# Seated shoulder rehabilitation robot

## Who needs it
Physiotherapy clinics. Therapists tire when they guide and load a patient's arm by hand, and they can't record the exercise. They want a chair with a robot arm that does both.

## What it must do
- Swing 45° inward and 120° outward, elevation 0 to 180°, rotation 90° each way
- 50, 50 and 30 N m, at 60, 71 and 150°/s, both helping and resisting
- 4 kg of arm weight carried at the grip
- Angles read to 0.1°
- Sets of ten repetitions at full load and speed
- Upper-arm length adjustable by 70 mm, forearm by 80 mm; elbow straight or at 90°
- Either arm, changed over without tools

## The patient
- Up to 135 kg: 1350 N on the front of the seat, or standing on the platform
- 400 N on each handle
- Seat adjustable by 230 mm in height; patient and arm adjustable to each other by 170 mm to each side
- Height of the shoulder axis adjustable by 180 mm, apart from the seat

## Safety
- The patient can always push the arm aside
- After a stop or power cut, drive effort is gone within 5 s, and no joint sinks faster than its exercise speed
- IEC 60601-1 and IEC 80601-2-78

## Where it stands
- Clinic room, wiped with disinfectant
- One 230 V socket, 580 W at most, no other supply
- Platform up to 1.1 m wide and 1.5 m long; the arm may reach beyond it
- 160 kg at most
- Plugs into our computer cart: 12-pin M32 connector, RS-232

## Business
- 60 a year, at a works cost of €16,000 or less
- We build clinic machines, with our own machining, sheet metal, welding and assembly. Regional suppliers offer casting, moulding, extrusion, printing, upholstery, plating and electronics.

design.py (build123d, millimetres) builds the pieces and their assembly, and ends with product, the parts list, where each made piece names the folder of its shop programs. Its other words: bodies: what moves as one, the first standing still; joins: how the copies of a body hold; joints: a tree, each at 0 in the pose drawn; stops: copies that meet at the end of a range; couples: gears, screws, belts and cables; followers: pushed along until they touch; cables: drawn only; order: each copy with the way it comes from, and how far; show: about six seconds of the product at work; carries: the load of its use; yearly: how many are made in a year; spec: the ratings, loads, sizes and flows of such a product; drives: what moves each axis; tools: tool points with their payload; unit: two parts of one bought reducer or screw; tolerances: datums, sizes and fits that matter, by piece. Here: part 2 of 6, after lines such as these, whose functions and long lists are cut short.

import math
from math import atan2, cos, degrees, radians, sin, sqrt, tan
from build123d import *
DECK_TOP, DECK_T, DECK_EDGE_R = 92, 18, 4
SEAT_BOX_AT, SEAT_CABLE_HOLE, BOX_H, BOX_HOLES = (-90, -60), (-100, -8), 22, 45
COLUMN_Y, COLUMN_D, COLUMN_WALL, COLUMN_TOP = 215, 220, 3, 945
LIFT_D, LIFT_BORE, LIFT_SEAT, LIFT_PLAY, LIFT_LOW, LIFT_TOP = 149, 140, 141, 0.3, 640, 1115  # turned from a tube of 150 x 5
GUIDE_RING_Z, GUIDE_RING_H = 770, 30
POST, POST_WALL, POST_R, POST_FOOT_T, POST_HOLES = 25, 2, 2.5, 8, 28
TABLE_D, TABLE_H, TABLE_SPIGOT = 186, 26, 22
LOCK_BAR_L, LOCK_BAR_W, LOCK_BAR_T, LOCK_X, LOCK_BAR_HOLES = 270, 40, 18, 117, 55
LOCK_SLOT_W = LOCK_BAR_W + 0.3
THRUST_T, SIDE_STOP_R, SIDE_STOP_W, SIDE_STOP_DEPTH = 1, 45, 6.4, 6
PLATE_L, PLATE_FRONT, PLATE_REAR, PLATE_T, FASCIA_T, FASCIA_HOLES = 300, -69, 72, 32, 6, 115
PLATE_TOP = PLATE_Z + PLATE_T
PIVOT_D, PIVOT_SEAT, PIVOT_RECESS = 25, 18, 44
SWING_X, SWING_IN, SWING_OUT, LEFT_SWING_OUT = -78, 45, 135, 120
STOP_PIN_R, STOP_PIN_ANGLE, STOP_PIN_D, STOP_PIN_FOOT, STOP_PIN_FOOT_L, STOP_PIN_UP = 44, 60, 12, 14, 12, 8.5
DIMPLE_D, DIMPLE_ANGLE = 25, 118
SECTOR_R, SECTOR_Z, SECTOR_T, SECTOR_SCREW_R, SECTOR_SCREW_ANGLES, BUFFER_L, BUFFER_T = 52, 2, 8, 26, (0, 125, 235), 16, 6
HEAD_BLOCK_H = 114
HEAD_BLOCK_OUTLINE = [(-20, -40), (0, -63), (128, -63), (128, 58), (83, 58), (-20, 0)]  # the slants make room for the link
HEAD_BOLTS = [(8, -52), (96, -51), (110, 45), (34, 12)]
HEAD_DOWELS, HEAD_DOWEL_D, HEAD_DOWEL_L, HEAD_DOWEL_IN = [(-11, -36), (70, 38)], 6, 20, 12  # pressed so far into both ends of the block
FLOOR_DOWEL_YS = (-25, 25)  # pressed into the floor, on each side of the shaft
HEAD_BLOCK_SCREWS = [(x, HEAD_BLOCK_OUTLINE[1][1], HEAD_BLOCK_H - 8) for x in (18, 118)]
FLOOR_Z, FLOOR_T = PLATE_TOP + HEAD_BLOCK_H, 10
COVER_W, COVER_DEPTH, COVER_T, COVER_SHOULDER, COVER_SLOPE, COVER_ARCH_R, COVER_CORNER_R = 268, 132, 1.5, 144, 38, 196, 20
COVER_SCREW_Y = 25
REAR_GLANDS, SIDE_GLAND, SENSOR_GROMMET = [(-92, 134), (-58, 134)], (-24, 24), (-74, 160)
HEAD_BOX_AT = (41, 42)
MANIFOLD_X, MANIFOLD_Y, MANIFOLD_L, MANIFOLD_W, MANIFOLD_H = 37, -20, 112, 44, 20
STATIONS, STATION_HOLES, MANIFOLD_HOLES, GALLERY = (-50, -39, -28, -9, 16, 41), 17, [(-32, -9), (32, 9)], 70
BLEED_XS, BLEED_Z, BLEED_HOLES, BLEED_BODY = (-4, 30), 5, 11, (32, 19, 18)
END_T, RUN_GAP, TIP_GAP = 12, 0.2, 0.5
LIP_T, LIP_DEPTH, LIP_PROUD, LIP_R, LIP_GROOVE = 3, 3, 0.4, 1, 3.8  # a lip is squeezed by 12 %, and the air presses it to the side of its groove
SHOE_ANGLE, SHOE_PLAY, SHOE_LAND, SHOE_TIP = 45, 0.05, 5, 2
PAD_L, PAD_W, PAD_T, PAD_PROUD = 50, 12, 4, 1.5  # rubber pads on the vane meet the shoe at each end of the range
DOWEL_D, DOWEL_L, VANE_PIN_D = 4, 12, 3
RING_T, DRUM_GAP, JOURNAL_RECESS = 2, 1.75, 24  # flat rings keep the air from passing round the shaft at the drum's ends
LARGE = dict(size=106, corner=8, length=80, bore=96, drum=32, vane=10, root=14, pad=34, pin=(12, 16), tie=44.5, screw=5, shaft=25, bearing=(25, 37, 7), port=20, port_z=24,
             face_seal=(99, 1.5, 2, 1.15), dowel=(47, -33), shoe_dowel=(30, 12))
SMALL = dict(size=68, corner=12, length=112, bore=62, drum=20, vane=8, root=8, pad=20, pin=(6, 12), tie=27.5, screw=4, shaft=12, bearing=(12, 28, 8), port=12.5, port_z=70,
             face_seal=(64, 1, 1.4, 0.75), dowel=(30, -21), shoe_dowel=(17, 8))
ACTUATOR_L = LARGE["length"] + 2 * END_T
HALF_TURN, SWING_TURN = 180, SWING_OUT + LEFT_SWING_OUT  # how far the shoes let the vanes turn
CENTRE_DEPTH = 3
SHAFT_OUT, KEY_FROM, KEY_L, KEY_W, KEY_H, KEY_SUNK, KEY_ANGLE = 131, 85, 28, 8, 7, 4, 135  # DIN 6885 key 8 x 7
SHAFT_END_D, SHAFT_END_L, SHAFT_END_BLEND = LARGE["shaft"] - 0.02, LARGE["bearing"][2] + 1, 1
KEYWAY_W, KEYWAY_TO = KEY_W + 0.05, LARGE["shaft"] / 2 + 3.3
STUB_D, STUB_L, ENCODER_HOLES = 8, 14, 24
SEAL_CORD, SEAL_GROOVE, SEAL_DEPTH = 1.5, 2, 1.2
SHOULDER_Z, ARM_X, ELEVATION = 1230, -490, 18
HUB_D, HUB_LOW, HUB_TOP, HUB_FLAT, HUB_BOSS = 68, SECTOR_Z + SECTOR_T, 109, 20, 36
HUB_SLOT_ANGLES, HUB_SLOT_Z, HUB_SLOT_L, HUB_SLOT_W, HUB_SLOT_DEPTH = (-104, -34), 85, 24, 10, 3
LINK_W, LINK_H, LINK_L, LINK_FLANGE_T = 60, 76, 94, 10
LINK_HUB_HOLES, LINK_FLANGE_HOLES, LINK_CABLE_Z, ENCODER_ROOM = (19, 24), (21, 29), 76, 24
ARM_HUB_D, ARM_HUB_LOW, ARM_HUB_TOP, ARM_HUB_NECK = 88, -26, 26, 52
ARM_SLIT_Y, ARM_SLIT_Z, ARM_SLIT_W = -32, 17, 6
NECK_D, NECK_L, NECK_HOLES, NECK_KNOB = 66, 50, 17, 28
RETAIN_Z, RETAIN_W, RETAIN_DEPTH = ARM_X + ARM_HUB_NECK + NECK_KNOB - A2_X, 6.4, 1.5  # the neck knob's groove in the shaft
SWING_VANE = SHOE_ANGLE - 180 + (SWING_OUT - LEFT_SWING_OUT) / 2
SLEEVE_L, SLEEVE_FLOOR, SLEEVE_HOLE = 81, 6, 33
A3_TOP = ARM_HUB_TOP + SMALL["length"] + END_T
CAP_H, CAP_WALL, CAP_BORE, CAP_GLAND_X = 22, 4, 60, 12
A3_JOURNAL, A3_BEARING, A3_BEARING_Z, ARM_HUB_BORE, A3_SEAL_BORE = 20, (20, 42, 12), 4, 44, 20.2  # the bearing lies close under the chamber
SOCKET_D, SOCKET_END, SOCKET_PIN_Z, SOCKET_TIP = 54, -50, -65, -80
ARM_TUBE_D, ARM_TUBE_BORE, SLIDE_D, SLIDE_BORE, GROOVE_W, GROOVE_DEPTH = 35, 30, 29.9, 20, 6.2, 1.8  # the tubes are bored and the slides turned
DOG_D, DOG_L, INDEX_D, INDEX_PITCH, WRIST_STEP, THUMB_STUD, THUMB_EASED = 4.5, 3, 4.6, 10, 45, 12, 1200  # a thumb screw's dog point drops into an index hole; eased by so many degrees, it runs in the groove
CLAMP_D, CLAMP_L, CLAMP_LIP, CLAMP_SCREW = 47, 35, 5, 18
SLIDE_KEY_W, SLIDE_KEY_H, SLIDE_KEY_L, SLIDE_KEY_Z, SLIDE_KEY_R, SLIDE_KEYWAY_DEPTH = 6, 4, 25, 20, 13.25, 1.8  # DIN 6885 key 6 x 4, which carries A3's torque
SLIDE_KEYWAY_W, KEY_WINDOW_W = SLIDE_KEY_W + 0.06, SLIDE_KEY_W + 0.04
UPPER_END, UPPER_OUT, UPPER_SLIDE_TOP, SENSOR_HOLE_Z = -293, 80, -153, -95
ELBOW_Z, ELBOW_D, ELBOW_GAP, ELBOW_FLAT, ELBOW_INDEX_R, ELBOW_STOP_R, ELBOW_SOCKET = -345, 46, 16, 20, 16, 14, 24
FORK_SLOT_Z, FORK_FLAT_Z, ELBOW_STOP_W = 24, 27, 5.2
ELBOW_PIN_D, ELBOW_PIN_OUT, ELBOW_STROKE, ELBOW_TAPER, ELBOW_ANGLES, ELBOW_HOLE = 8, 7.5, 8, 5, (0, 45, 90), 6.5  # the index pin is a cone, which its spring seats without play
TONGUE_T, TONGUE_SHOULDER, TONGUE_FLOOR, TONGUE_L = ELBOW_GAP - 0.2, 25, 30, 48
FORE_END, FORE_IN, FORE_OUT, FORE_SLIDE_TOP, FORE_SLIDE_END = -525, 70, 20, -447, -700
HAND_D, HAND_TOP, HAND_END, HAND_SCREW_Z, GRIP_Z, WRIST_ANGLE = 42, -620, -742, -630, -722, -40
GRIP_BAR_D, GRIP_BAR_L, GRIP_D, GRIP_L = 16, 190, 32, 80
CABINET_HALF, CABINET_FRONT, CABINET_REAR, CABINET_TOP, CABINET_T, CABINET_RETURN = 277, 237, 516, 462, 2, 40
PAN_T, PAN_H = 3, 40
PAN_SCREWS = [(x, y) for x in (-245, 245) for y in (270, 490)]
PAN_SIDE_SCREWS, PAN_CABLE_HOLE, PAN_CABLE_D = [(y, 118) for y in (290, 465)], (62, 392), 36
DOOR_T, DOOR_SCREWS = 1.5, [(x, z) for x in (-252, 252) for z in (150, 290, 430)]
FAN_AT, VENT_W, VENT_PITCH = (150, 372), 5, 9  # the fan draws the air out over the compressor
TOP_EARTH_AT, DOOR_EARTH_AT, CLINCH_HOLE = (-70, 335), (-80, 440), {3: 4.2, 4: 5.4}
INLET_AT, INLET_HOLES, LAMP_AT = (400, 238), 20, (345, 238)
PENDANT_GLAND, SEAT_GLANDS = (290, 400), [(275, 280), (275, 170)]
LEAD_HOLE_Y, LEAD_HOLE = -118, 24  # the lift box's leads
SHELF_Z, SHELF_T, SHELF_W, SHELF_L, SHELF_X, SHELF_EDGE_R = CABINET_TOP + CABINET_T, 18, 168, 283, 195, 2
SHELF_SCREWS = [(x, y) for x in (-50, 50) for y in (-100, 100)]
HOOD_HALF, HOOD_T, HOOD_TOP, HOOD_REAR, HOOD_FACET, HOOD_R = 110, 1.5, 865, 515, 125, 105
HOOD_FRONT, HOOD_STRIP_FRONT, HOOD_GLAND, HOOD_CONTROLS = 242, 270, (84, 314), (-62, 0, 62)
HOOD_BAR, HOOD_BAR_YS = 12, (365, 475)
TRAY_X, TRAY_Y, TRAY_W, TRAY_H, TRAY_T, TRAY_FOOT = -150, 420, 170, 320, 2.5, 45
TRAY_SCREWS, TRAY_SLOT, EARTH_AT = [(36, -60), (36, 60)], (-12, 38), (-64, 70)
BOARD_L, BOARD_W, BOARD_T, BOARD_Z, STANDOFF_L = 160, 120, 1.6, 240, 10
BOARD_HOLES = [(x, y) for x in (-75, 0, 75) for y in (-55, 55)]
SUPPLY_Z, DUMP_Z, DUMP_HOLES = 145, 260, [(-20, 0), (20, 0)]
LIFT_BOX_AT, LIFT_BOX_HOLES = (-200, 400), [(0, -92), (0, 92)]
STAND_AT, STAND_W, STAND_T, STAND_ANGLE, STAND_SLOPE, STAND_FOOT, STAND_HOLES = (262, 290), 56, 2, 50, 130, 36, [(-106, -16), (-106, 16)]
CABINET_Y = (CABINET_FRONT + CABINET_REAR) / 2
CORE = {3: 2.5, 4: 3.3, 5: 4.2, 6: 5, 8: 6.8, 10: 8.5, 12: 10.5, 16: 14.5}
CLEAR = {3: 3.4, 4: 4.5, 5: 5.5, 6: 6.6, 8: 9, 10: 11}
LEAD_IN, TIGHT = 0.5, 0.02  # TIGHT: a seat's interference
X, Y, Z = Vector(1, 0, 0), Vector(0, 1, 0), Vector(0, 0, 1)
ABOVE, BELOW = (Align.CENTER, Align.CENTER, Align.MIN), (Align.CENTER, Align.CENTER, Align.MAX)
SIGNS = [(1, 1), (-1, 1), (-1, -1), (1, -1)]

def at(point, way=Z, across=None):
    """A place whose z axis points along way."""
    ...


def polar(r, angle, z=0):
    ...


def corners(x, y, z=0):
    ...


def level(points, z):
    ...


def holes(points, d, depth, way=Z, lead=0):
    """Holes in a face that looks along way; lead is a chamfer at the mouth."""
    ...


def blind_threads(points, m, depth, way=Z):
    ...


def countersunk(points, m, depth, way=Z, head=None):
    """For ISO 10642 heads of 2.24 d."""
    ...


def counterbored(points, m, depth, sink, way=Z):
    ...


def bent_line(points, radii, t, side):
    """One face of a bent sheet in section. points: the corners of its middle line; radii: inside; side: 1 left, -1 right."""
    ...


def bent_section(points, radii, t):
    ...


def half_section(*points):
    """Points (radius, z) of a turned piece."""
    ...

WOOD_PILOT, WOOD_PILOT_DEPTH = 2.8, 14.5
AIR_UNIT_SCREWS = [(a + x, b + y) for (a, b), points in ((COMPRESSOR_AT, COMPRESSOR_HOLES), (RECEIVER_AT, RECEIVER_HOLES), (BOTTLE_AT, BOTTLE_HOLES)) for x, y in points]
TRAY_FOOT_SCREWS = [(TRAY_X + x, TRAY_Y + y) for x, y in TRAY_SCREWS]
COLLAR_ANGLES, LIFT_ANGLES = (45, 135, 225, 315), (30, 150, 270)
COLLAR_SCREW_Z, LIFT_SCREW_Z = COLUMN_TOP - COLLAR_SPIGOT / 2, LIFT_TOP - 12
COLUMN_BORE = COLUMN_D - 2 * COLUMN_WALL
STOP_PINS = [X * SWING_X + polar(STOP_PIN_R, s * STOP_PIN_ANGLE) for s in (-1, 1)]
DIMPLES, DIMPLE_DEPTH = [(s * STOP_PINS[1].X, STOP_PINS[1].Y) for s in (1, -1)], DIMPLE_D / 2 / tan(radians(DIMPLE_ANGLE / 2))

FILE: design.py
def make_guide_ring():  # the lift tube's lower bearing; its rim is turned to the measured bore of its column
    bore, rim, h = (LIFT_D + LIFT_PLAY) / 2, COLUMN_BORE / 2 - 0.05, GUIDE_RING_H
    with BuildPart() as ring:
        revolve(half_section((bore + 1, 0), (rim - 1, 0), (rim, 1), (rim, h - 1), (rim - 1, h), (bore + 1, h), (bore, h - 1), (bore, 1)), Axis.Z)
        for angle in LIFT_ANGLES:
            blind_threads([polar(rim, angle, h / 2)], 4, 20, polar(1, angle))
    return ring.part


def make_turntable():
    spigot = LIFT_SEAT / 2 - 0.05
    with BuildPart() as table:
        revolve(half_section((0, -TABLE_SPIGOT), (spigot - 1, -TABLE_SPIGOT), (spigot, 1 - TABLE_SPIGOT), (spigot, 0), (TABLE_D / 2, 0), (TABLE_D / 2, TABLE_H - 1), (TABLE_D / 2 - 1, TABLE_H), (0, TABLE_H)), Axis.Z)
        with Locations((0, 0, TABLE_H)):
            Box(TABLE_D + 2, LOCK_SLOT_W, LOCK_BAR_T, align=BELOW, mode=Mode.SUBTRACT)
        blind_threads([(s * LOCK_BAR_HOLES, 0, TABLE_H - LOCK_BAR_T) for s in (-1, 1)], 8, 18)
        counterbored([(0, s * POST_HOLES, TABLE_H) for s in (-1, 1)], 6, TABLE_H + TABLE_SPIGOT, 17)
        holes([(0, -SIDE_STOP_R, TABLE_H)], 6 - TIGHT, 16)
        with Locations(*level(DIMPLES, TABLE_H)):
            Cone(0, DIMPLE_D / 2, DIMPLE_DEPTH, align=BELOW, mode=Mode.SUBTRACT)
        for angle in LIFT_ANGLES:
            blind_threads([polar(spigot, angle, LIFT_SCREW_Z - LIFT_TOP)], 5, 14, polar(1, angle))
    return table.part


def make_lock_bar():
    with BuildPart() as bar:
        Box(LOCK_BAR_L, LOCK_BAR_W, LOCK_BAR_T, align=BELOW)
        counterbored([(s * LOCK_BAR_HOLES, 0, 0) for s in (-1, 1)], 8, LOCK_BAR_T, 9)
        holes([(0, 0, 0)], 10, LOCK_BAR_T)
        holes([(LOCK_X, 0, 0)], 12, LOCK_BAR_T)
        holes([(-LOCK_X, -9, 0)], 6, LOCK_BAR_T)
    return bar.part


def make_thrust_washer():
    with BuildPart() as washer:
        Cylinder(TABLE_D / 2 - 2, THRUST_T, align=ABOVE)
        holes([(0, 0, THRUST_T)], PIVOT_D + 0.4, THRUST_T)
        holes([(0, -SIDE_STOP_R, THRUST_T)], SIDE_STOP_W, THRUST_T)
        holes(level(DIMPLES, THRUST_T), DIMPLE_D + 3, THRUST_T)
    return washer.part


PIVOT_NECK = THRUST_T + PIVOT_SEAT + 0.1


def make_swivel_post():
    r = PIVOT_D / 2 - 0.04
    with BuildPart() as pivot:
        revolve(half_section((CLEAR[10] / 2, 0), (r - 1, 0), (r, 1), (r, PIVOT_NECK), (21, PIVOT_NECK), (21, PIVOT_NECK + 3), (20.5, PIVOT_NECK + 3.5), (CLEAR[10] / 2, PIVOT_NECK + 3.5)), Axis.Z)
    return pivot.part


# ================================================================ head
def relief(size):
    """Under a bearing, so that only its outer ring is seated."""
    return (size["bearing"][0] + size["bearing"][1]) / 2 + 0.5


def make_head_plate():
    with BuildPart() as plate:
        with Locations((0, (PLATE_FRONT + PLATE_REAR) / 2)):
            Box(PLATE_L, PLATE_REAR - PLATE_FRONT, PLATE_T, align=BELOW)
        fillet(plate.edges().filter_by(Axis.Z).group_by(Axis.Y)[-1], 8)
        holes([(0, 0, 0)], PIVOT_RECESS, PLATE_T - PIVOT_SEAT)
        holes([(0, 0, PIVOT_SEAT - PLATE_T)], PIVOT_D, PIVOT_SEAT, lead=LEAD_IN)
        holes([(SWING_X, 0, 0)], LARGE["bearing"][1] - TIGHT, LARGE["bearing"][2], lead=LEAD_IN)  # bearing 6805
        holes([(SWING_X, 0, 0)], relief(LARGE), LARGE["bearing"][2] + 2)
        blind_threads(level(HEAD_BOLTS, 0), 8, 19)
        holes(level(HEAD_DOWELS, 0), HEAD_DOWEL_D + TIGHT, HEAD_DOWEL_L - HEAD_DOWEL_IN + 1, lead=LEAD_IN)
        holes([(s * LOCK_X, 0, -PLATE_T) for s in (-1, 1)], 6.1, 9, -Z, lead=LEAD_IN)  # for the right arm and for the left
        with BuildSketch(Plane.XY.offset(-PLATE_T)):  # the stop pin's way
            SlotArc(Edge.make_circle(SIDE_STOP_R, start_angle=90, end_angle=270), SIDE_STOP_W)
        extrude(amount=SIDE_STOP_DEPTH, dir=Z, mode=Mode.SUBTRACT)
        holes([p - Z * PLATE_T for p in STOP_PINS], STOP_PIN_D, PLATE_T, -Z)
        holes([p - Z * PLATE_T for p in STOP_PINS], STOP_PIN_FOOT + 1, STOP_PIN_FOOT_L + 0.3, -Z)
        blind_threads([(s * FASCIA_HOLES, PLATE_FRONT, -PLATE_T / 2) for s in (-1, 1)], 8, 16, -Y)
    return plate.part


def make_swing_stop_pin():  # its ball foot rides on the thrust washer
    r, foot, top = STOP_PIN_D / 2 - 0.04, STOP_PIN_FOOT / 2, PLATE_T + STOP_PIN_UP
    with BuildPart() as pin:
        with BuildSketch(Plane.XZ):
            with BuildLine():
                RadiusArc((0, 0), (foot, foot), -foot)
                Polyline((foot, foot), (foot, STOP_PIN_FOOT_L), (r, STOP_PIN_FOOT_L), (r, top - LEAD_IN), (r - LEAD_IN, top), (0, top), (0, 0))
            make_face()
        revolve(axis=Axis.Z)
    return pin.part


def make_fascia():
    with BuildPart() as bar:
        with BuildSketch():
            RectangleRounded(PLATE_L, PLATE_T, 2)
        extrude(amount=-FASCIA_T)
        holes([(s * FASCIA_HOLES, 0, 0) for s in (-1, 1)], CLEAR[8], FASCIA_T)
    return bar.part


def make_head_block():
    with BuildPart() as block:
        with BuildSketch() as outline:
            Polygon(*HEAD_BLOCK_OUTLINE, align=None)
            fillet(outline.vertices(), 5)
            with Locations((83, -6)):
                RectangleRounded(68, 60, 14, mode=Mode.SUBTRACT)
            with Locations((14, -20)):
                Circle(20, mode=Mode.SUBTRACT)
        extrude(amount=HEAD_BLOCK_H)
        holes(level(HEAD_BOLTS, HEAD_BLOCK_H), CLEAR[8], HEAD_BLOCK_H)
        for z, way in ((0, -Z), (HEAD_BLOCK_H, Z)):
            holes(level(HEAD_DOWELS, z), HEAD_DOWEL_D - TIGHT, HEAD_DOWEL_IN, way, lead=LEAD_IN)
        blind_threads(HEAD_BLOCK_SCREWS, 4, 9, -Y)
    return block.part


def make_head_floor():
    half = COVER_W / 2 - COVER_T
    with BuildPart() as floor:
        with BuildSketch():
            RectangleRounded(2 * half, COVER_DEPTH - 2 * COVER_T - 1, 3)
        extrude(amount=FLOOR_T)
        holes([(SWING_X, 0, FLOOR_T)], 34, FLOOR_T)
        countersunk([(SWING_X + x, y, 0) for x, y, _ in corners(LARGE["tie"], LARGE["tie"])], 5, FLOOR_T, -Z)
        holes(level(HEAD_BOLTS, FLOOR_T), CLEAR[8], FLOOR_T)
        holes(level(HEAD_DOWELS, FLOOR_T), HEAD_DOWEL_D + TIGHT, FLOOR_T)
        holes(level(HEAD_DOWELS, 0), HEAD_DOWEL_D + TIGHT, LEAD_IN, -Z, lead=LEAD_IN)
        holes([(SWING_X, y, FLOOR_T) for y in FLOOR_DOWEL_YS], DOWEL_D - TIGHT, DOWEL_L / 2, lead=LEAD_IN)
        holes([(HEAD_BOX_AT[0] + s * BOX_HOLES, HEAD_BOX_AT[1], FLOOR_T) for s in (-1, 1)], 4, FLOOR_T)
        countersunk([(MANIFOLD_X + x, MANIFOLD_Y + y, 0) for x, y in MANIFOLD_HOLES], 4, FLOOR_T, -Z)
        for s in (-1, 1):
            blind_threads([(s * half, y, FLOOR_T / 2) for y in (-COVER_SCREW_Y, COVER_SCREW_Y)], 4, 10, s * X)
    return floor.part


COVER_HALF = (COVER_W - COVER_T) / 2
COVER_LINE = [(-COVER_HALF, 0), (-COVER_HALF, COVER_SHOULDER), (0, COVER_SHOULDER + COVER_HALF * tan(radians(COVER_SLOPE))), (COVER_HALF, COVER_SHOULDER), (COVER_HALF, 0)]
COVER_RADII = (COVER_CORNER_R, COVER_ARCH_R, COVER_CORNER_R)


def make_cover_arch():
    with BuildPart() as arch:
        with BuildSketch(Plane.XZ):
            add(bent_section(COVER_LINE, COVER_RADII, COVER_T))
        extrude(amount=COVER_DEPTH / 2, both=True)
        holes([(COVER_W / 2, y, FLOOR_T / 2) for y in (-COVER_SCREW_Y, COVER_SCREW_Y)], CLEAR[4], COVER_W, X)
        holes([(COVER_W / 2, *SIDE_GLAND)], 20.4, COVER_T, X)
    return arch.part


def cover_face():
    edges = bent_line(COVER_LINE, COVER_RADII, COVER_T, -1)
    return extrude(Face(Wire([*edges, Edge.make_line(edges[-1] @ 1, edges[0] @ 0)])), COVER_T, -Z)


def make_cover_front():
    with BuildPart() as face:
        cover_face()
    return face.part


def make_cover_rear():
    with BuildPart() as face:
        cover_face()
        holes(level(REAR_GLANDS, 0), 16.4, COVER_T)
        holes([(*SENSOR_GROMMET, 0)], 12.4, COVER_T)
    return face.part


def make_manifold():
    with BuildPart() as bar:
        Box(MANIFOLD_L, MANIFOLD_W, MANIFOLD_H, align=ABOVE)
        holes([(MANIFOLD_L / 2, 0, MANIFOLD_H / 2)], CORE[8], GALLERY, X)  # the supply gallery, which ends in the drill's point
        with Locations(at((MANIFOLD_L / 2 - GALLERY, 0, MANIFOLD_H / 2), -X)):
            Cone(CORE[8] / 2, 0, 0.3 * CORE[8], align=ABOVE, mode=Mode.SUBTRACT)
        holes([(MANIFOLD_L / 2, 0, MANIFOLD_H / 2)], 8, 8, X)
        holes([(x, 0, MANIFOLD_H) for x in STATIONS[3:]], 4, MANIFOLD_H / 2)  # up to the three regulators
        blind_threads([(x + s * BLEED_HOLES, -MANIFOLD_W / 2, BLEED_Z) for x in BLEED_XS for s in (-1, 1)], 3, 9, -Y)
        blind_threads([(x, s * STATION_HOLES, MANIFOLD_H) for x in STATIONS for s in (-1, 1)], 3, 8)
        blind_threads(level(MANIFOLD_HOLES, 0), 4, 8, -Z)
    return bar.part


# ================================================================ vane actuators
def housing_dowels(size):
    x, y = size["dowel"]
    return [Vector(x, y), Vector(-x, -y)]


def shoe_dowels(size, angle=SHOE_ANGLE):
    x, y = size["shoe_dowel"]
    return [polar(x, angle) + polar(s * y, angle + 90) for s in (-1, 1)]


def vane_pins(size):
    return [Vector(size["pin"][0], 0, s * size["length"] / 4) for s in (-1, 1)]


def tenon_l(size):
    return size["length"] - 2 * LIP_DEPTH


def actuator_outline(size):
    with BuildSketch() as outline:
        RectangleRounded(size["size"], size["size"], size["corner"])
    return outline.sketch


def housing(size):
    """Its bore has no chamfer, which would lead the air round the vane; the lips go in through a fitting sleeve."""
    length = size["length"]
    with BuildPart() as body:
        extrude(actuator_outline(size), length)
        holes([(0, 0, length)], size["bore"], length)
        holes([p + Z * length for p in housing_dowels(size)], DOWEL_D - TIGHT, DOWEL_L / 2)
        holes(housing_dowels(size), DOWEL_D - TIGHT, DOWEL_L / 2, -Z)
        blind_threads(corners(size["tie"], size["tie"], length), size["screw"], 18)
        blind_threads(corners(size["tie"], size["tie"]), size["screw"], 18, -Z)
        for way, aside in ((X, Y), (Y, X)):  # an M5 air port on each side of the shoe
            mouth = way * size["size"] / 2 + aside * size["port"] + Z * size["port_z"]
            holes([mouth], 5, 5, way)
            holes([mouth], CORE[5], 14, way)
    return body.part


def make_large_housing():
    return housing(LARGE)


def make_small_housing():
    return housing(SMALL)


def chamber_face(size, z, way, hand=1):
    """A flat face that lies on the housing, metal on metal: the groove of its O-ring, and holes for the dowels of housing and shoe."""
    bore, cord, width, depth = size["face_seal"]
    with BuildSketch(Plane((0, 0, z), X, way)) as seat:
        Circle((bore + cord + width) / 2)
        Circle((bore + cord - width) / 2, mode=Mode.SUBTRACT)
    extrude(seat.sketch, -depth, mode=Mode.SUBTRACT)
    holes([(p.X, hand * p.Y, z) for p in housing_dowels(size) + shoe_dowels(size)], DOWEL_D + TIGHT, DOWEL_L / 2 + 0.5, way)


def end_plate(size, encoder):
    """z = 0 is the outer face. The plate without an encoder is fitted the other way up."""
    bore, outside, width = size["bearing"]
    with BuildPart() as plate:
        extrude(actuator_outline(size), -END_T)
        holes([(0, 0, 0)], outside - TIGHT, width, lead=LEAD_IN)
        holes([(0, 0, 0)], relief(size), width + 0.5)
        holes([(0, 0, 0)], bore + 0.1, END_T)
        holes([(0, 0, -END_T)], bore + 0.1, LEAD_IN, -Z, lead=LEAD_IN)
        chamber_face(size, -END_T, -Z, 1 if encoder else -1)
        holes(corners(size["tie"], size["tie"]), CLEAR[size["screw"]], END_T)
        if encoder:
            blind_threads([(0, s * ENCODER_HOLES, 0) for s in (-1, 1)], 3, 7)
        else:  # for the head floor's dowels; on A2 the shoulder sleeve covers these holes
            holes([(0, y, 0) for y in FLOOR_DOWEL_YS], DOWEL_D + TIGHT, DOWEL_L / 2 + 0.5, lead=LEAD_IN)
    return plate.part


def make_front_plate():
    return end_plate(LARGE, False)


def make_rear_plate():
    return end_plate(LARGE, True)


def make_top_plate():
    return end_plate(SMALL, True)


def lip_groove(size, inner):
    """Round a vane or a shoe that stands toward +x; its floor is what a lip lies on."""
    outer, length = size["bore"] / 2, size["length"]
    with BuildSketch(Plane.XZ) as groove:
        Rectangle(outer + 1, length + 2, align=(Align.MIN, Align.CENTER))
        with Locations((inner, 0)):
            Rectangle(outer - LIP_DEPTH - inner, tenon_l(size), align=(Align.MIN, Align.CENTER), mode=Mode.SUBTRACT)
    extrude(groove.sketch, LIP_GROOVE / 2, both=True, mode=Mode.SUBTRACT)


def vane(size):
    """Solid steel. Its tenon is pressed into the drum's slot with a sealing compound, and pinned across."""
    drum, t = size["drum"] / 2, size["vane"]
    with BuildPart() as blade:
        with Locations((drum, 0, 0)):
            Box(size["bore"] / 2 - TIP_GAP - drum, t, size["length"] - 2 * RUN_GAP, align=(Align.MIN, Align.CENTER, Align.CENTER))
        lip_groove(size, drum)
        with BuildSketch(Plane.YZ.offset(drum)):
            SlotOverall(tenon_l(size), t, rotation=90)
        extrude(amount=-size["root"])
        for s in (-1, 1):
            with BuildSketch(Plane((size["pad"], s * t / 2, 0), Z, s * Y)):
                SlotOverall(PAD_L + 0.2, PAD_W + 0.2)
            extrude(amount=PAD_PROUD - PAD_T, mode=Mode.SUBTRACT)
        holes([p + Y * t / 2 for p in vane_pins(size)], VANE_PIN_D, t, Y)
    return blade.part


def shoe(size, turn):
    """The fixed wall between the two chambers, and the end stop of a vane that turns so far. Its flanks are cut back for the air from the ports."""
    r, half, face, angle = size["bore"] / 2, size["length"] / 2 - SHOE_PLAY, size["vane"] / 2 + PAD_PROUD, 180 - turn / 2
    tip = polar(sqrt((r - SHOE_TIP) ** 2 - face**2), angle) + polar(face, angle - 90)
    heel = polar(face, angle - 90) + polar(size["drum"] / 3, angle)
    with BuildPart() as block:
        with BuildSketch():
            Polygon((heel.X, -heel.Y), (tip.X, -tip.Y), (r, -SHOE_LAND), (r, SHOE_LAND), (tip.X, tip.Y), (heel.X, heel.Y), align=None)
            Circle(r - SHOE_PLAY, mode=Mode.INTERSECT)
            Circle(size["drum"] / 2 + RUN_GAP, mode=Mode.SUBTRACT)
        extrude(amount=half, both=True)
        lip_groove(size, size["drum"] / 2 + LIP_DEPTH)
        for s in (-1, 1):
            holes([p + Z * s * half for p in shoe_dowels(size, 0)], DOWEL_D - TIGHT, DOWEL_L / 2 - SHOE_PLAY, s * Z)
    return block.part


def lip(size, closed):
    """A moulded seal with rounded edges, drawn lying: a frame for a shoe, a U for a vane."""
    drum, r = size["drum"] / 2, size["bore"] / 2
    inner = drum + LIP_DEPTH if closed else 0
    with BuildPart() as seal:
        with BuildSketch():
            with Locations((drum - LIP_PROUD, 0)):
                Rectangle(r - drum + 2 * LIP_PROUD, size["length"] + 2 * LIP_PROUD, align=(Align.MIN, Align.CENTER))
            with Locations((inner, 0)):
                Rectangle(r - LIP_DEPTH - inner, tenon_l(size), align=(Align.MIN, Align.CENTER), mode=Mode.SUBTRACT)
        extrude(amount=LIP_T / 2, both=True)
        fillet(seal.edges().filter_by(Plane.XY), LIP_R)
    return seal.part


def flat_ring(inside, outside):
    with BuildPart() as seal:
        Cylinder(outside / 2, RING_T)
        holes([(0, 0, RING_T / 2)], inside, RING_T)
    return seal.part


def make_large_vane():
    return vane(LARGE)


def make_small_vane():
    return vane(SMALL)


def make_swing_shoe():
    return shoe(LARGE, SWING_TURN)


def make_elevation_shoe():
    return shoe(LARGE, HALF_TURN)


def make_rotation_shoe():
    return shoe(SMALL, HALF_TURN)


def make_large_vane_lip():
    return lip(LARGE, False)


def make_large_shoe_lip():
    return lip(LARGE, True)


def make_small_vane_lip():
    return lip(SMALL, False)


def make_small_shoe_lip():
    return lip(SMALL, True)


def make_stop_pad():
    with BuildPart() as pad:
        with BuildSketch():
            SlotOverall(PAD_L, PAD_W)
        extrude(amount=PAD_T)
    return pad.part


def make_large_drum_seal():
    return flat_ring(LARGE["shaft"] - 0.4, LARGE["drum"])


def make_small_drum_seal():
    return flat_ring(SMALL["shaft"] - 0.4, SMALL["drum"])


def make_journal_seal():
    return flat_ring(A3_JOURNAL - 0.4, JOURNAL_RECESS + 0.3)


CIRCLIP = {25: (23.9, 1.2, 29), 12: (11.5, 1, 15)}  # DIN 471: groove, thickness, outside
SEAL_AT, DRUM_AT = END_T - 2.3, END_T + DRUM_GAP  # the O-ring's middle and the drum's end, from an end plate's outer face


def groove(d, bottom, low, high):
    return [(d / 2, low), (bottom / 2, low), (bottom / 2, high), (d / 2, high)]


def seal_groove(d, z):
    return groove(d, d - 2 * SEAL_DEPTH, z - SEAL_GROOVE / 2, z + SEAL_GROOVE / 2)


def encoder_end(d, face):
    """A shaft's profile from inside the rear plate to the encoder's stub."""
    return [*seal_groove(d, face - SEAL_AT), *groove(d, CIRCLIP[d][0], face, face + CIRCLIP[d][1] + 0.1), (d / 2, face + 2.5), (d / 2 - LEAD_IN, face + 3), (STUB_D / 2, face + 3),
            (STUB_D / 2, face + STUB_L - LEAD_IN), (STUB_D / 2 - LEAD_IN, face + STUB_L), (0, face + STUB_L)]


def vane_slot(size, middle):
    with BuildSketch(Plane.YZ.offset(size["drum"] / 2 - size["root"])) as slot:
        with Locations((0, middle)):
            SlotOverall(tenon_l(size) - TIGHT, size["vane"] - TIGHT, rotation=90)
    extrude(slot.sketch, size["root"], mode=Mode.SUBTRACT)
    holes([p + Y * size["drum"] / 2 + Z * middle for p in vane_pins(size)], VANE_PIN_D - TIGHT, size["drum"], Y)


def centre_hole(z):  # for the tailstock, 60 degrees
    return (0, z + CENTRE_DEPTH), (CENTRE_DEPTH * tan(radians(30)), z)

def make_large_rotor():  # z = 0 is the front plate's outer face; the vane stands toward +x
    d, drum, inside, end = LARGE["shaft"], LARGE["drum"] / 2, DRUM_AT, SHAFT_END_D / 2
    with BuildPart() as shaft:
        revolve(half_section(*centre_hole(-SHAFT_OUT), (end - 1, -SHAFT_OUT), (end, 1 - SHAFT_OUT), (end, SHAFT_END_L - SHAFT_OUT), (d / 2, SHAFT_END_L + SHAFT_END_BLEND - SHAFT_OUT),
                             *groove(d, d - 2 * RETAIN_DEPTH, RETAIN_Z - RETAIN_W / 2, RETAIN_Z + RETAIN_W / 2),
                             *groove(d, CIRCLIP[d][0], -CIRCLIP[d][1] - 0.1, 0), *seal_groove(d, SEAL_AT), (d / 2, inside), (drum, inside),
                             (drum, ACTUATOR_L - inside), (d / 2, ACTUATOR_L - inside), *encoder_end(d, ACTUATOR_L)), Axis.Z)
        vane_slot(LARGE, ACTUATOR_L / 2)
        with BuildSketch(Plane(polar(d / 2, KEY_ANGLE, -KEY_FROM - KEY_L / 2), Z, polar(1, KEY_ANGLE))):
            SlotOverall(KEY_L, KEY_W)
        extrude(amount=-KEY_SUNK, mode=Mode.SUBTRACT)
    return shaft.part


A3_MIDDLE, A3_SEAL_Z = ARM_HUB_TOP + SMALL["length"] / 2, ARM_HUB_TOP - 5


def make_small_rotor():  # z = 0 is the elevation axis; the vane stands toward +x
    r, top = A3_JOURNAL / 2, A3_TOP - DRUM_AT
    with BuildPart() as shaft:
        revolve(half_section(*centre_hole(SOCKET_TIP + 2), (r - 1, SOCKET_TIP + 2), (r, SOCKET_TIP + 3), *seal_groove(A3_JOURNAL, A3_SEAL_Z), (r, top), (SMALL["shaft"] / 2, top), *encoder_end(SMALL["shaft"], A3_TOP)), Axis.Z)
        vane_slot(SMALL, A3_MIDDLE)
        holes([polar(r + 1, 45, SOCKET_PIN_Z)], 6 - TIGHT, A3_JOURNAL + 2, polar(1, 45))
    return shaft.part


def make_red_cap():
    with BuildPart() as cap:
        extrude(actuator_outline(SMALL), CAP_H)
        holes([(0, 0, 0)], CAP_BORE, CAP_H - CAP_WALL, -Z)
        holes(corners(SMALL["tie"], SMALL["tie"], CAP_H), CLEAR[4], CAP_H)
        holes([(CAP_GLAND_X, 0, CAP_H)], 16, CAP_WALL)
    return cap.part


# ================================================================ swinging link
def keyed_bore(top, length, *angles):
    """A 25 mm bore with a DIN 6885 keyway at each angle."""
    holes([(0, 0, top)], LARGE["shaft"] + 0.04, length, lead=LEAD_IN)
    with Locations(*[Pos(0, 0, top) * Rot(0, 0, angle) for angle in angles]):
        Box(KEYWAY_TO, KEYWAY_W, length, align=(Align.MIN, Align.CENTER, Align.MAX), mode=Mode.SUBTRACT)


HUB_MIDDLE, HUB_SEAT_H = SHOULDER_Z - PLATE_TOP, LINK_H + 0.2
HUB_SET_ANGLE, HUB_SET_ZS = HUB_SLOT_ANGLES[0], (HUB_MIDDLE - 35, HUB_MIDDLE + 35)
SECTOR_SCREWS = [polar(SECTOR_SCREW_R, angle) for angle in SECTOR_SCREW_ANGLES]
SECTOR_ANGLE = STOP_PIN_ANGLE + SWING_IN  # where a stop pin meets the sector


def make_hub():
    r, boss = HUB_D / 2, HUB_BOSS / 2 - 0.1
    with BuildPart() as hub:
        revolve(half_section((0, 0), (14.4, 0), (14.4, 1), (boss, 1), (boss, HUB_LOW), (r, HUB_LOW), (r, HUB_TOP - 1), (r - 1, HUB_TOP), (0, HUB_TOP)), Axis.Z)
        keyed_bore(HUB_TOP, HUB_TOP, SWING_VANE + KEY_ANGLE)
        with Locations((-HUB_FLAT, 0, HUB_MIDDLE)):  # seat for the link
            Box(r, HUB_D, HUB_SEAT_H, align=(Align.MAX, Align.CENTER, Align.CENTER), mode=Mode.SUBTRACT)
        counterbored([(r, a * LINK_HUB_HOLES[0], HUB_MIDDLE + b * LINK_HUB_HOLES[1]) for a, b in SIGNS], 6, r + HUB_FLAT, r - 16, X)
        holes([polar(r, HUB_SET_ANGLE, z) for z in HUB_SET_ZS], 8, r - 6, polar(1, HUB_SET_ANGLE))
        blind_threads([p + Z * HUB_LOW for p in SECTOR_SCREWS], 5, 10, -Z)
        for angle in HUB_SLOT_ANGLES:
            with BuildSketch(Plane(polar(r, angle, HUB_SLOT_Z), Z, polar(1, angle))):
                SlotOverall(HUB_SLOT_L, HUB_SLOT_W)
            extrude(amount=-HUB_SLOT_DEPTH, mode=Mode.SUBTRACT)
    return hub.part


def make_stop_sector():  # under the hub; the buffer on each end of its lug meets a stop pin
    back = polar(STOP_PIN_D / 2 + BUFFER_T, SECTOR_ANGLE + 90)
    near, far = back + polar(HUB_D / 4, SECTOR_ANGLE), back + polar(2 * SECTOR_R, SECTOR_ANGLE)
    with BuildPart() as sector:
        with BuildSketch():
            Polygon((near.X, near.Y), (far.X, far.Y), (-2 * SECTOR_R, 0), (far.X, -far.Y), (near.X, -near.Y), align=None)
            Circle(SECTOR_R, mode=Mode.INTERSECT)
            Circle(HUB_D / 2)
        extrude(amount=SECTOR_T)
        holes([(0, 0, SECTOR_T)], HUB_BOSS, SECTOR_T)
        countersunk(SECTOR_SCREWS, 5, SECTOR_T, -Z)
    return sector.part


def encoder_window():
    with BuildSketch() as window:
        Circle(21)
        SlotOverall(62, 16, rotation=90)
    return window.sketch


def make_link():  # z runs from the hub to the flange, y is up
    with BuildPart() as link:
        with BuildSketch():
            RectangleRounded(LINK_W, LINK_H, 4)
        extrude(amount=LINK_L)
        extrude(Pos(0, 0, LINK_L) * encoder_window(), -ENCODER_ROOM, mode=Mode.SUBTRACT)  # room for the encoder of A2
        blind_threads(corners(*LINK_FLANGE_HOLES, LINK_L), 6, 14)
        blind_threads(corners(*LINK_HUB_HOLES), 6, 17, -Z)
        holes([(0, LINK_H / 2, LINK_CABLE_Z)], 8, 12, Y)
    return link.part


def make_link_flange():
    with BuildPart() as flange:
        extrude(actuator_outline(LARGE), LINK_FLANGE_T)
        extrude(encoder_window(), LINK_FLANGE_T, mode=Mode.SUBTRACT)
        countersunk(corners(*LINK_FLANGE_HOLES, LINK_FLANGE_T), 6, LINK_FLANGE_T)
        holes(corners(LARGE["tie"], LARGE["tie"], LINK_FLANGE_T), CLEAR[5], LINK_FLANGE_T)
    return flange.part


# ================================================================ arm
def make_shoulder_sleeve():
    r = NECK_D / 2
    with BuildPart() as sleeve:
        revolve(half_section((SLEEVE_HOLE / 2, 0), (r - 1, 0), (r, 1), (r, SLEEVE_L - 0.5), (r - 0.5, SLEEVE_L), (r - 3, SLEEVE_L), (r - 3, SLEEVE_FLOOR), (SLEEVE_HOLE / 2, SLEEVE_FLOOR)), Axis.Z)
        holes(corners(NECK_HOLES, NECK_HOLES, SLEEVE_FLOOR), CLEAR[6], SLEEVE_FLOOR)
    return sleeve.part


def make_neck():  # z runs toward the head, x is up the arm
    r = NECK_D / 2
    with BuildPart() as neck:
        revolve(half_section((0, 0), (r - 2, 0), (r, 2), (r, NECK_L - 1), (r - 1, NECK_L), (0, NECK_L)), Axis.Z)
        keyed_bore(NECK_L, NECK_L, 0, 180)  # for the right arm and for the left
        holes(corners(NECK_HOLES, NECK_HOLES, NECK_L), CLEAR[6], NECK_L)
        holes([(0, r, NECK_KNOB)], 6, r - 6, Y)
    return neck.part


A3_RELIEF = relief({"bearing": A3_BEARING})


def make_arm_hub():
    _, seat, width = A3_BEARING
    with BuildPart() as hub:
        with BuildSketch(Plane.XY.offset(ARM_HUB_LOW)):
            Circle(ARM_HUB_D / 2)
            Rectangle(ARM_HUB_NECK, NECK_D - 4, align=(Align.MIN, Align.CENTER))
        extrude(amount=ARM_HUB_TOP - ARM_HUB_LOW)
        fillet(hub.edges().filter_by(Axis.Z).filter_by_position(Axis.X, 10, ARM_HUB_NECK - 1), 20)
        with Locations((0, ARM_SLIT_Y, ARM_SLIT_Z)):
            Box(2 * ARM_HUB_NECK, ARM_HUB_D, ARM_SLIT_W, align=(Align.CENTER, Align.MAX, Align.CENTER), mode=Mode.SUBTRACT)
        chamber_face(SMALL, ARM_HUB_TOP, Z)
        holes([(0, 0, ARM_HUB_TOP)], JOURNAL_RECESS, RING_T)
        holes([(0, 0, ARM_HUB_TOP - RING_T)], A3_SEAL_BORE, ARM_HUB_TOP, lead=LEAD_IN)
        holes([(0, 0, ARM_HUB_LOW)], ARM_HUB_BORE, A3_BEARING_Z - ARM_HUB_LOW, -Z)
        holes([(0, 0, A3_BEARING_Z)], seat - TIGHT, width, -Z, lead=LEAD_IN)  # bearing 6004
        holes([(0, 0, A3_BEARING_Z)], A3_RELIEF, width + 0.5, -Z)
        holes(corners(SMALL["tie"], SMALL["tie"], ARM_HUB_TOP), CLEAR[4], ARM_HUB_TOP - ARM_HUB_LOW)
        blind_threads([(ARM_HUB_NECK, a * NECK_HOLES, b * NECK_HOLES) for a, b in SIGNS], 6, 16, X)
    return hub.part


def make_tube_socket():
    bore, spigot, top = A3_JOURNAL / 2 + 0.01, ARM_TUBE_BORE / 2 - 0.05, ARM_HUB_LOW
    with BuildPart() as socket:
        revolve(half_section((bore, SOCKET_TIP), (spigot - 1, SOCKET_TIP), (spigot, SOCKET_TIP + 1), (spigot, SOCKET_END), (SOCKET_D / 2 - 7, SOCKET_END), (SOCKET_D / 2, SOCKET_END + 7), (SOCKET_D / 2, top - 2),
                             (SOCKET_D / 2 - 1, top - 1), (13, top - 1), (13, A3_BEARING_Z), (bore + LEAD_IN, A3_BEARING_Z), (bore, A3_BEARING_Z - LEAD_IN)), Axis.Z)
        holes([(0, ARM_TUBE_D / 2, SOCKET_PIN_Z)], 6, ARM_TUBE_D, Y)
    return socket.part


def arm_tube(d, bore, top, end):
    with Locations((0, 0, top)):
        Cylinder(d / 2, top - end, align=BELOW)
        Cylinder(bore / 2, top - end, align=BELOW, mode=Mode.SUBTRACT)


def slide_grooves(stops, key_low, top, side=1):
    """The thumb screw's tip runs in a closed groove, whose ends are the stops and whose floor has the index holes; the key runs in an open one, a quarter turn on."""
    for way, (low, high), width, depth in ((X, stops, GROOVE_W, GROOVE_DEPTH), (Y, (key_low, top), SLIDE_KEYWAY_W, SLIDE_KEYWAY_DEPTH)):
        with BuildSketch(Plane(way * side * SLIDE_D / 2, Z, way * side)) as slot:
            with Locations(((low + high) / 2, 0)):
                SlotCenterToCenter(high - low, width)
        extrude(slot.sketch, -depth, mode=Mode.SUBTRACT)
    holes([(side * GROOVE_R, 0, z) for z in range(stops[0], stops[1] + 1, INDEX_PITCH)], INDEX_D, DOG_L + 1, side * X)


def key_window(end):
    """The key lies in the tube's wall, under the clamp."""
    with BuildSketch(Plane((0, ARM_TUBE_D / 2, end + SLIDE_KEY_Z), Z, Y)) as slot:
        SlotCenterToCenter(SLIDE_KEY_L - SLIDE_KEY_W, KEY_WINDOW_W)
    extrude(slot.sketch, -5, mode=Mode.SUBTRACT)


UPPER_SCREW_Z, FORE_SCREW_Z, FORK_PIN_Z = UPPER_END + CLAMP_SCREW, FORE_END + CLAMP_SCREW, UPPER_END - ELBOW_SOCKET / 2
GROOVE_R = SLIDE_D / 2 - GROOVE_DEPTH
UPPER_GROOVE, FORE_GROOVE = (UPPER_SCREW_Z, UPPER_SCREW_Z + UPPER_OUT), (FORE_SCREW_Z - FORE_IN, FORE_SCREW_Z + FORE_OUT)
UPPER_KEY_LOW, FORE_KEY_LOW = [end + SLIDE_KEY_Z - (SLIDE_KEY_L - SLIDE_KEY_W) / 2 - 1 for end in (UPPER_END, FORE_END - FORE_IN)]


def make_upper_tube():
    with BuildPart() as tube:
        arm_tube(ARM_TUBE_D, ARM_TUBE_BORE, SOCKET_END, UPPER_END + CLAMP_LIP)
        holes([(0, ARM_TUBE_D / 2, SOCKET_PIN_Z)], 6, ARM_TUBE_D, Y)
        holes([(ARM_TUBE_D / 2, 0, UPPER_SCREW_Z)], CLEAR[6], 6, X)
        holes([(-ARM_TUBE_D / 2, 0, SENSOR_HOLE_Z)], 8, 6, -X)
        key_window(UPPER_END)
    return tube.part


def make_forearm_tube():
    with BuildPart() as tube:
        arm_tube(ARM_TUBE_D, ARM_TUBE_BORE, ELBOW_Z - TONGUE_FLOOR, FORE_END + CLAMP_LIP)
        holes([(ARM_TUBE_D / 2, 0, FORE_SCREW_Z)], CLEAR[6], 6, X)
        key_window(FORE_END)
    return tube.part


def make_upper_slide():
    with BuildPart() as tube:
        arm_tube(SLIDE_D, SLIDE_BORE, UPPER_SLIDE_TOP, UPPER_END - ELBOW_SOCKET)
        for side in (1, -1):  # for the right arm and for the left
            slide_grooves(UPPER_GROOVE, UPPER_KEY_LOW, UPPER_SLIDE_TOP, side)
        holes([(0, SLIDE_D / 2, FORK_PIN_Z)], 6, SLIDE_D, Y)
    return tube.part


def make_forearm_slide():
    with BuildPart() as tube:
        arm_tube(SLIDE_D, SLIDE_BORE, FORE_SLIDE_TOP, FORE_SLIDE_END)
        slide_grooves(FORE_GROOVE, FORE_KEY_LOW, FORE_SLIDE_TOP)
        with BuildSketch(Plane.XY.offset(HAND_SCREW_Z)):  # this groove keeps the hand piece on while the wrist is set
            Circle(SLIDE_D)
            Circle(GROOVE_R, mode=Mode.SUBTRACT)
        extrude(amount=GROOVE_W / 2, both=True, mode=Mode.SUBTRACT)
        for angle in range(0, 360, WRIST_STEP):
            holes([polar(GROOVE_R, angle, HAND_SCREW_Z)], INDEX_D, DOG_L + 1, polar(1, angle))
    return tube.part


def make_tube_clamp():
    r, lip, bore = CLAMP_D / 2, SLIDE_D / 2 + 0.1, ARM_TUBE_D / 2 + 0.05
    with BuildPart() as clamp:
        revolve(half_section((lip + LEAD_IN, 0), (r - 1, 0), (r, 1), (r, CLAMP_L - 3), (r - 3, CLAMP_L), (bore + LEAD_IN, CLAMP_L), (bore, CLAMP_L - LEAD_IN), (bore, CLAMP_LIP), (lip, CLAMP_LIP), (lip, LEAD_IN)), Axis.Z)
        holes([(r, 0, CLAMP_SCREW)], 6, 9, X)
    return clamp.part


def knuckle(length):
    """A bar along +z with a ball end about the origin."""
    r = ELBOW_D / 2
    with BuildSketch(Plane.XZ) as half:
        with BuildLine():
            RadiusArc((0, -r), (r, 0), -r)
            Polyline((r, 0), (r, length - 2), (r - 2, length), (0, length), (0, -r))
        make_face()
    revolve(half.sketch, Axis.Z)


def make_elbow_fork():  # about the elbow's pin, which lies along x
    r, top = ELBOW_D / 2, UPPER_END - ELBOW_Z
    with BuildPart() as fork:
        knuckle(top)
        holes([(0, 0, top)], SLIDE_D + 0.1, ELBOW_SOCKET, lead=LEAD_IN)
        with Locations((0, 0, FORK_SLOT_Z)):
            Box(ELBOW_GAP, ELBOW_D + 2, ELBOW_D + 2, align=BELOW, mode=Mode.SUBTRACT)
        with Locations((-ELBOW_FLAT, 0, FORK_FLAT_Z)):  # seat for the index plunger
            Box(r, ELBOW_D, ELBOW_D + 4, align=(Align.MAX, Align.CENTER, Align.MAX), mode=Mode.SUBTRACT)
        holes([(-ELBOW_FLAT, 0, 0)], 10 - TIGHT, ELBOW_D, -X)
        holes([(-ELBOW_FLAT, 0, -ELBOW_STOP_R)], 5 - TIGHT, ELBOW_D, -X)
        holes([(-ELBOW_FLAT, 0, ELBOW_INDEX_R)], 16, ELBOW_FLAT - ELBOW_GAP / 2, -X)
        holes([(0, r, FORK_PIN_Z - ELBOW_Z)], 6 - TIGHT, ELBOW_D, Y)
    return fork.part


ELBOW_SEATS = [(-TONGUE_T / 2, ELBOW_INDEX_R * sin(radians(a)), -ELBOW_INDEX_R * cos(radians(a))) for a in ELBOW_ANGLES]


def taper(depth):
    """The radius of the elbow's index pin and of its seats, so far into the tongue."""
    return ELBOW_PIN_D / 2 - depth * tan(radians(ELBOW_TAPER))


def make_elbow_tongue():  # z runs down the forearm
    r, half = ELBOW_D / 2, TONGUE_T / 2
    with BuildPart() as tongue:
        knuckle(TONGUE_L)
        holes([(0, 0, TONGUE_L)], ARM_TUBE_D + 0.1, TONGUE_L - TONGUE_FLOOR, lead=LEAD_IN)
        with Locations(*[(s * (half + r / 2), 0, TONGUE_SHOULDER) for s in (-1, 1)]):
            Box(r, ELBOW_D + 2, ELBOW_D + 4, align=BELOW, mode=Mode.SUBTRACT)
        holes([(-half, 0, 0)], 10.03, ELBOW_GAP, -X)
        holes(ELBOW_SEATS, ELBOW_HOLE, ELBOW_GAP, -X)
        with Locations(*[at(p, -X) for p in ELBOW_SEATS]):
            Cone(taper(ELBOW_STROKE), taper(0), ELBOW_STROKE, align=BELOW, mode=Mode.SUBTRACT)
        with BuildSketch(Plane.YZ):  # the stop pin's way, 90 degrees long
            SlotArc(Edge.make_circle(ELBOW_STOP_R, start_angle=90, end_angle=180), ELBOW_STOP_W)
        extrude(amount=half, both=True, mode=Mode.SUBTRACT)
    return tongue.part


def make_hand_piece():
    r, bore = HAND_D / 2, SLIDE_D / 2 + 0.05
    with BuildPart() as sleeve:
        revolve(half_section((0, HAND_END), (r - 2, HAND_END), (r, HAND_END + 2), (r, HAND_TOP - 2), (r - 2, HAND_TOP), (bore + LEAD_IN, HAND_TOP), (bore, HAND_TOP - LEAD_IN), (bore, FORE_SLIDE_END), (0, FORE_SLIDE_END)), Axis.Z)
        holes([(r, 0, HAND_SCREW_Z)], 6, 9, X)
        holes([polar(r, WRIST_ANGLE, GRIP_Z)], GRIP_BAR_D + 0.1, HAND_D, polar(1, WRIST_ANGLE))
    return sleeve.part


def make_grip_bar():
    with BuildPart() as bar:
        Cylinder(GRIP_BAR_D / 2, GRIP_BAR_L)
        chamfer(bar.edges().filter_by(GeomType.CIRCLE), 1)
    return bar.part


# ================================================================ cabinet and hood
PAN_HALF = CABINET_HALF - CABINET_T
FACET_MIDDLE = Vector(0, HOOD_REAR - HOOD_T / 2 - HOOD_FACET / 2, HOOD_TOP - HOOD_T / 2 - HOOD_FACET / 2)
FACET_WAY = (Y + Z).normalized()
FACET = FACET_MIDDLE + FACET_WAY * HOOD_T / 2
HOOD_LINE = [(HOOD_STRIP_FRONT, HOOD_TOP - HOOD_T / 2), (HOOD_REAR - HOOD_T / 2 - HOOD_FACET, HOOD_TOP - HOOD_T / 2), (HOOD_REAR - HOOD_T / 2, HOOD_TOP - HOOD_T / 2 - HOOD_FACET), (HOOD_REAR - HOOD_T / 2, SHELF_Z)]
HOOD_BAR_X = HOOD_HALF - HOOD_T - HOOD_BAR / 2
SHELF_HOLES = [(s * SHELF_X + x, CABINET_Y + y) for s in (-1, 1) for x, y in SHELF_SCREWS]


def make_cabinet_pan():
    x = PAN_HALF - PAN_T / 2
    with BuildPart() as pan:
        with BuildSketch(Plane.XZ.offset(6 - CABINET_REAR)):
            add(bent_section([(-x, PAN_H), (-x, PAN_T / 2), (x, PAN_T / 2), (x, PAN_H)], (3, 3), PAN_T))
        extrude(amount=CABINET_REAR - CABINET_FRONT - 12)
        holes([(0, COLUMN_Y, PAN_T)], COLUMN_D + 6, PAN_T)
        holes([(*PAN_CABLE_HOLE, PAN_T)], PAN_CABLE_D, PAN_T)
        countersunk(level(PAN_SCREWS, PAN_T), 4, PAN_T, head=8)
        holes(level(AIR_UNIT_SCREWS + TRAY_FOOT_SCREWS, PAN_T), CLEAR[4], PAN_T)
        for side in (-1, 1):
            holes([(side * PAN_HALF, y, z - DECK_TOP) for y, z in PAN_SIDE_SCREWS], CLINCH_HOLE[4], PAN_T, X * side)
    return pan.part


def cabinet_side(side):
    x, front, rear = side * (CABINET_HALF - CABINET_T / 2), CABINET_FRONT + CABINET_T / 2, CABINET_REAR - CABINET_T / 2
    with BuildPart() as wall:
        with BuildSketch(Plane.XY.offset(DECK_TOP)):
            add(bent_section([(side * 109, front), (x, front), (x, rear), (side * (CABINET_HALF - CABINET_RETURN), rear)], (2, 2), CABINET_T))
        extrude(amount=CABINET_TOP - DECK_TOP)
        holes([(side * CABINET_HALF, y, z) for y, z in PAN_SIDE_SCREWS], CLEAR[4], CABINET_T, side * X)
        holes([(x, CABINET_REAR, z) for x, z in DOOR_SCREWS if x * side > 0], CLINCH_HOLE[4], CABINET_T, Y)
        if side < 0:
            with Locations((-CABINET_HALF, *INLET_AT)):
                Box(3 * CABINET_T, 48, 28, mode=Mode.SUBTRACT)  # IEC C14 inlet with switch and fuse
            holes([(-CABINET_HALF, INLET_AT[0], INLET_AT[1] + s * INLET_HOLES) for s in (-1, 1)], CLINCH_HOLE[3], CABINET_T, -X)
            holes([(-CABINET_HALF, *p) for p in (LAMP_AT, *SEAT_GLANDS)], 12.4, CABINET_T, -X)
        else:
            holes([(CABINET_HALF, *PENDANT_GLAND)], 12.4, CABINET_T, X)
    return wall.part


def make_left_wall():
    return cabinet_side(1)


def make_right_wall():
    return cabinet_side(-1)


def make_cabinet_top():
    with BuildPart() as plate:
        with BuildSketch():
            with Locations((0, CABINET_Y)):
                RectangleRounded(2 * CABINET_HALF, CABINET_REAR - CABINET_FRONT, 4)
            with Locations((0, COLUMN_Y)):
                Circle(COLUMN_D / 2 + 1, mode=Mode.SUBTRACT)
            with Locations((0, 425)):
                RectangleRounded(170, 140, 15, mode=Mode.SUBTRACT)
        extrude(amount=CABINET_T)
        holes([(s * HOOD_BAR_X, y, CABINET_T) for s in (-1, 1) for y in HOOD_BAR_YS], CLEAR[5], CABINET_T)
        holes(level([*SHELF_HOLES, TOP_EARTH_AT], CABINET_T), CLEAR[4], CABINET_T)
        holes([(-SHELF_X, CABINET_Y + LEAD_HOLE_Y, CABINET_T)], LEAD_HOLE + 4, CABINET_T)
    return plate.part


def make_door():
    with BuildPart() as door:
        with BuildSketch():
            with Locations((0, (DECK_TOP + CABINET_TOP) / 2 + 2)):
                RectangleRounded(2 * CABINET_HALF - 24, CABINET_TOP - DECK_TOP - 8, 5)
            with Locations((FAN_AT[0], 175), (-FAN_AT[0], 175), (-FAN_AT[0], 370)):  # inlets
                with GridLocations(1, VENT_PITCH, 1, 10):
                    SlotOverall(110, VENT_W, mode=Mode.SUBTRACT)
            for z in range(-5 * VENT_PITCH, 5 * VENT_PITCH + 1, VENT_PITCH):  # the fan's grille
                with Locations((FAN_AT[0], FAN_AT[1] + z)):
                    SlotOverall(2 * sqrt((FAN_BORE / 2) ** 2 - z**2), VENT_W, mode=Mode.SUBTRACT)
        extrude(amount=-DOOR_T)
        holes(level([*DOOR_SCREWS, DOOR_EARTH_AT], 0), CLEAR[4], DOOR_T)
        holes([(FAN_AT[0] + x, FAN_AT[1] + z, 0) for x, z, _ in corners(FAN_P / 2, FAN_P / 2)], CLEAR[4], DOOR_T)
    return door.part


def shelf(side, top_holes):
    with BuildPart() as board:
        with BuildSketch():
            RectangleRounded(SHELF_W, SHELF_L, 6)
        extrude(amount=SHELF_T)
        fillet(board.edges().group_by(Axis.Z)[-1], SHELF_EDGE_R)
        holes(level(SHELF_SCREWS, 0), WOOD_PILOT, WOOD_PILOT_DEPTH, -Z)
        holes([(x - side * SHELF_X, y - CABINET_Y, SHELF_T) for x, y in top_holes], WOOD_PILOT, WOOD_PILOT_DEPTH)
        if side < 0:
            holes([(0, LEAD_HOLE_Y, SHELF_T)], LEAD_HOLE, SHELF_T)
    return board.part


STAND_SCREWS = [(STAND_AT[0] + x, STAND_AT[1] + y) for x, y in STAND_HOLES]
LIFT_BOX_SCREWS = [(LIFT_BOX_AT[0] + x, LIFT_BOX_AT[1] + y) for x, y in LIFT_BOX_HOLES]


def make_left_shelf():
    return shelf(1, STAND_SCREWS)


def make_right_shelf():
    return shelf(-1, LIFT_BOX_SCREWS)


def make_hood_side():  # drawn lying: x runs to the rear, y up
    edges = bent_line([(HOOD_FRONT, HOOD_LINE[0][1]), *HOOD_LINE[1:]], (HOOD_R, HOOD_R), HOOD_T, 1)
    with BuildPart() as side:
        with BuildSketch():
            with BuildLine():
                add(edges)
                Polyline(edges[-1] @ 1, (HOOD_FRONT, SHELF_Z), edges[0] @ 0)
            make_face()
        extrude(amount=HOOD_T / 2, both=True)
    return side.part


def make_hood_back():
    with BuildPart() as strip:
        with BuildSketch(Plane.YZ):
            add(bent_section(HOOD_LINE, (HOOD_R, HOOD_R), HOOD_T))
        extrude(amount=HOOD_HALF - HOOD_T, both=True)
        holes([(0, COLUMN_Y, HOOD_TOP)], COLUMN_D + 2, HOOD_T)
        holes([(*HOOD_GLAND, HOOD_TOP)], 20.4, HOOD_T)
        holes([FACET + X * x for x in HOOD_CONTROLS], 22.4, HOOD_T, FACET_WAY)  # gauge, regulator and stop button
    return strip.part


def make_hood_bar():
    half = (HOOD_BAR_YS[1] - HOOD_BAR_YS[0]) / 2
    with BuildPart() as bar:
        Box(HOOD_BAR, 2 * half + 30, HOOD_BAR, align=ABOVE)
        holes([(0, s * half, HOOD_BAR) for s in (-1, 1)], 5, HOOD_BAR)
    return bar.part


def make_tray():
    with BuildPart() as tray:
        with BuildSketch(Plane.XZ):
            add(bent_section([(-TRAY_T / 2, TRAY_H), (-TRAY_T / 2, TRAY_T / 2), (TRAY_FOOT, TRAY_T / 2)], (2.5,), TRAY_T))
        extrude(amount=TRAY_W / 2, both=True)
        holes(level(TRAY_SCREWS, TRAY_T), CLEAR[4], TRAY_T)
        holes([(0, x, BOARD_Z + y) for x, y in BOARD_HOLES], CLINCH_HOLE[3], TRAY_T, X)
        holes([(0, y, SUPPLY_Z + x) for x, y in POWER_SUPPLY_ENCLOSED_HOLES], CLEAR[3], TRAY_T, X)
        holes([(0, x, DUMP_Z + y) for x, y in DUMP_HOLES], CLINCH_HOLE[4], TRAY_T, X)
        holes([(0, *EARTH_AT)], CLEAR[4], TRAY_T, X)
        with BuildSketch(Plane.YZ):  # cable way
            with Locations(TRAY_SLOT):
                SlotOverall(90, 20)
        extrude(amount=-TRAY_T, mode=Mode.SUBTRACT)
    return tray.part


STAND_WAY = Vector(-cos(radians(STAND_ANGLE)), 0, sin(radians(STAND_ANGLE)))


def make_pendant_stand():
    """A foot, an upright, a slope for the pendant to lie on, and a lip."""
    low = Vector(0, STAND_T / 2 + 14)
    top = low + Vector(STAND_WAY.X, STAND_WAY.Z) * STAND_SLOPE
    with BuildPart() as stand:
        with BuildSketch(Plane.XZ):
            add(bent_section([(top.X - STAND_FOOT, STAND_T / 2), (top.X, STAND_T / 2), top, low, low + Vector(STAND_WAY.Z, -STAND_WAY.X) * 16], (2, 2, 2), STAND_T))
        extrude(amount=STAND_W / 2, both=True)
        holes(level(STAND_HOLES, STAND_T), CLEAR[4], STAND_T)
    return stand.part


def make_controller_board():
    with BuildPart() as board:
        Box(BOARD_L, BOARD_W, BOARD_T, align=ABOVE)
        holes(level(BOARD_HOLES, BOARD_T), 3.2, BOARD_T)
    return board.part


# ================================================================ standard parts
def shank(m, length, top=0):
    return [(0, -length), (0.38 * m, -length), (m / 2, 0.12 * m - length), (m / 2, top)]
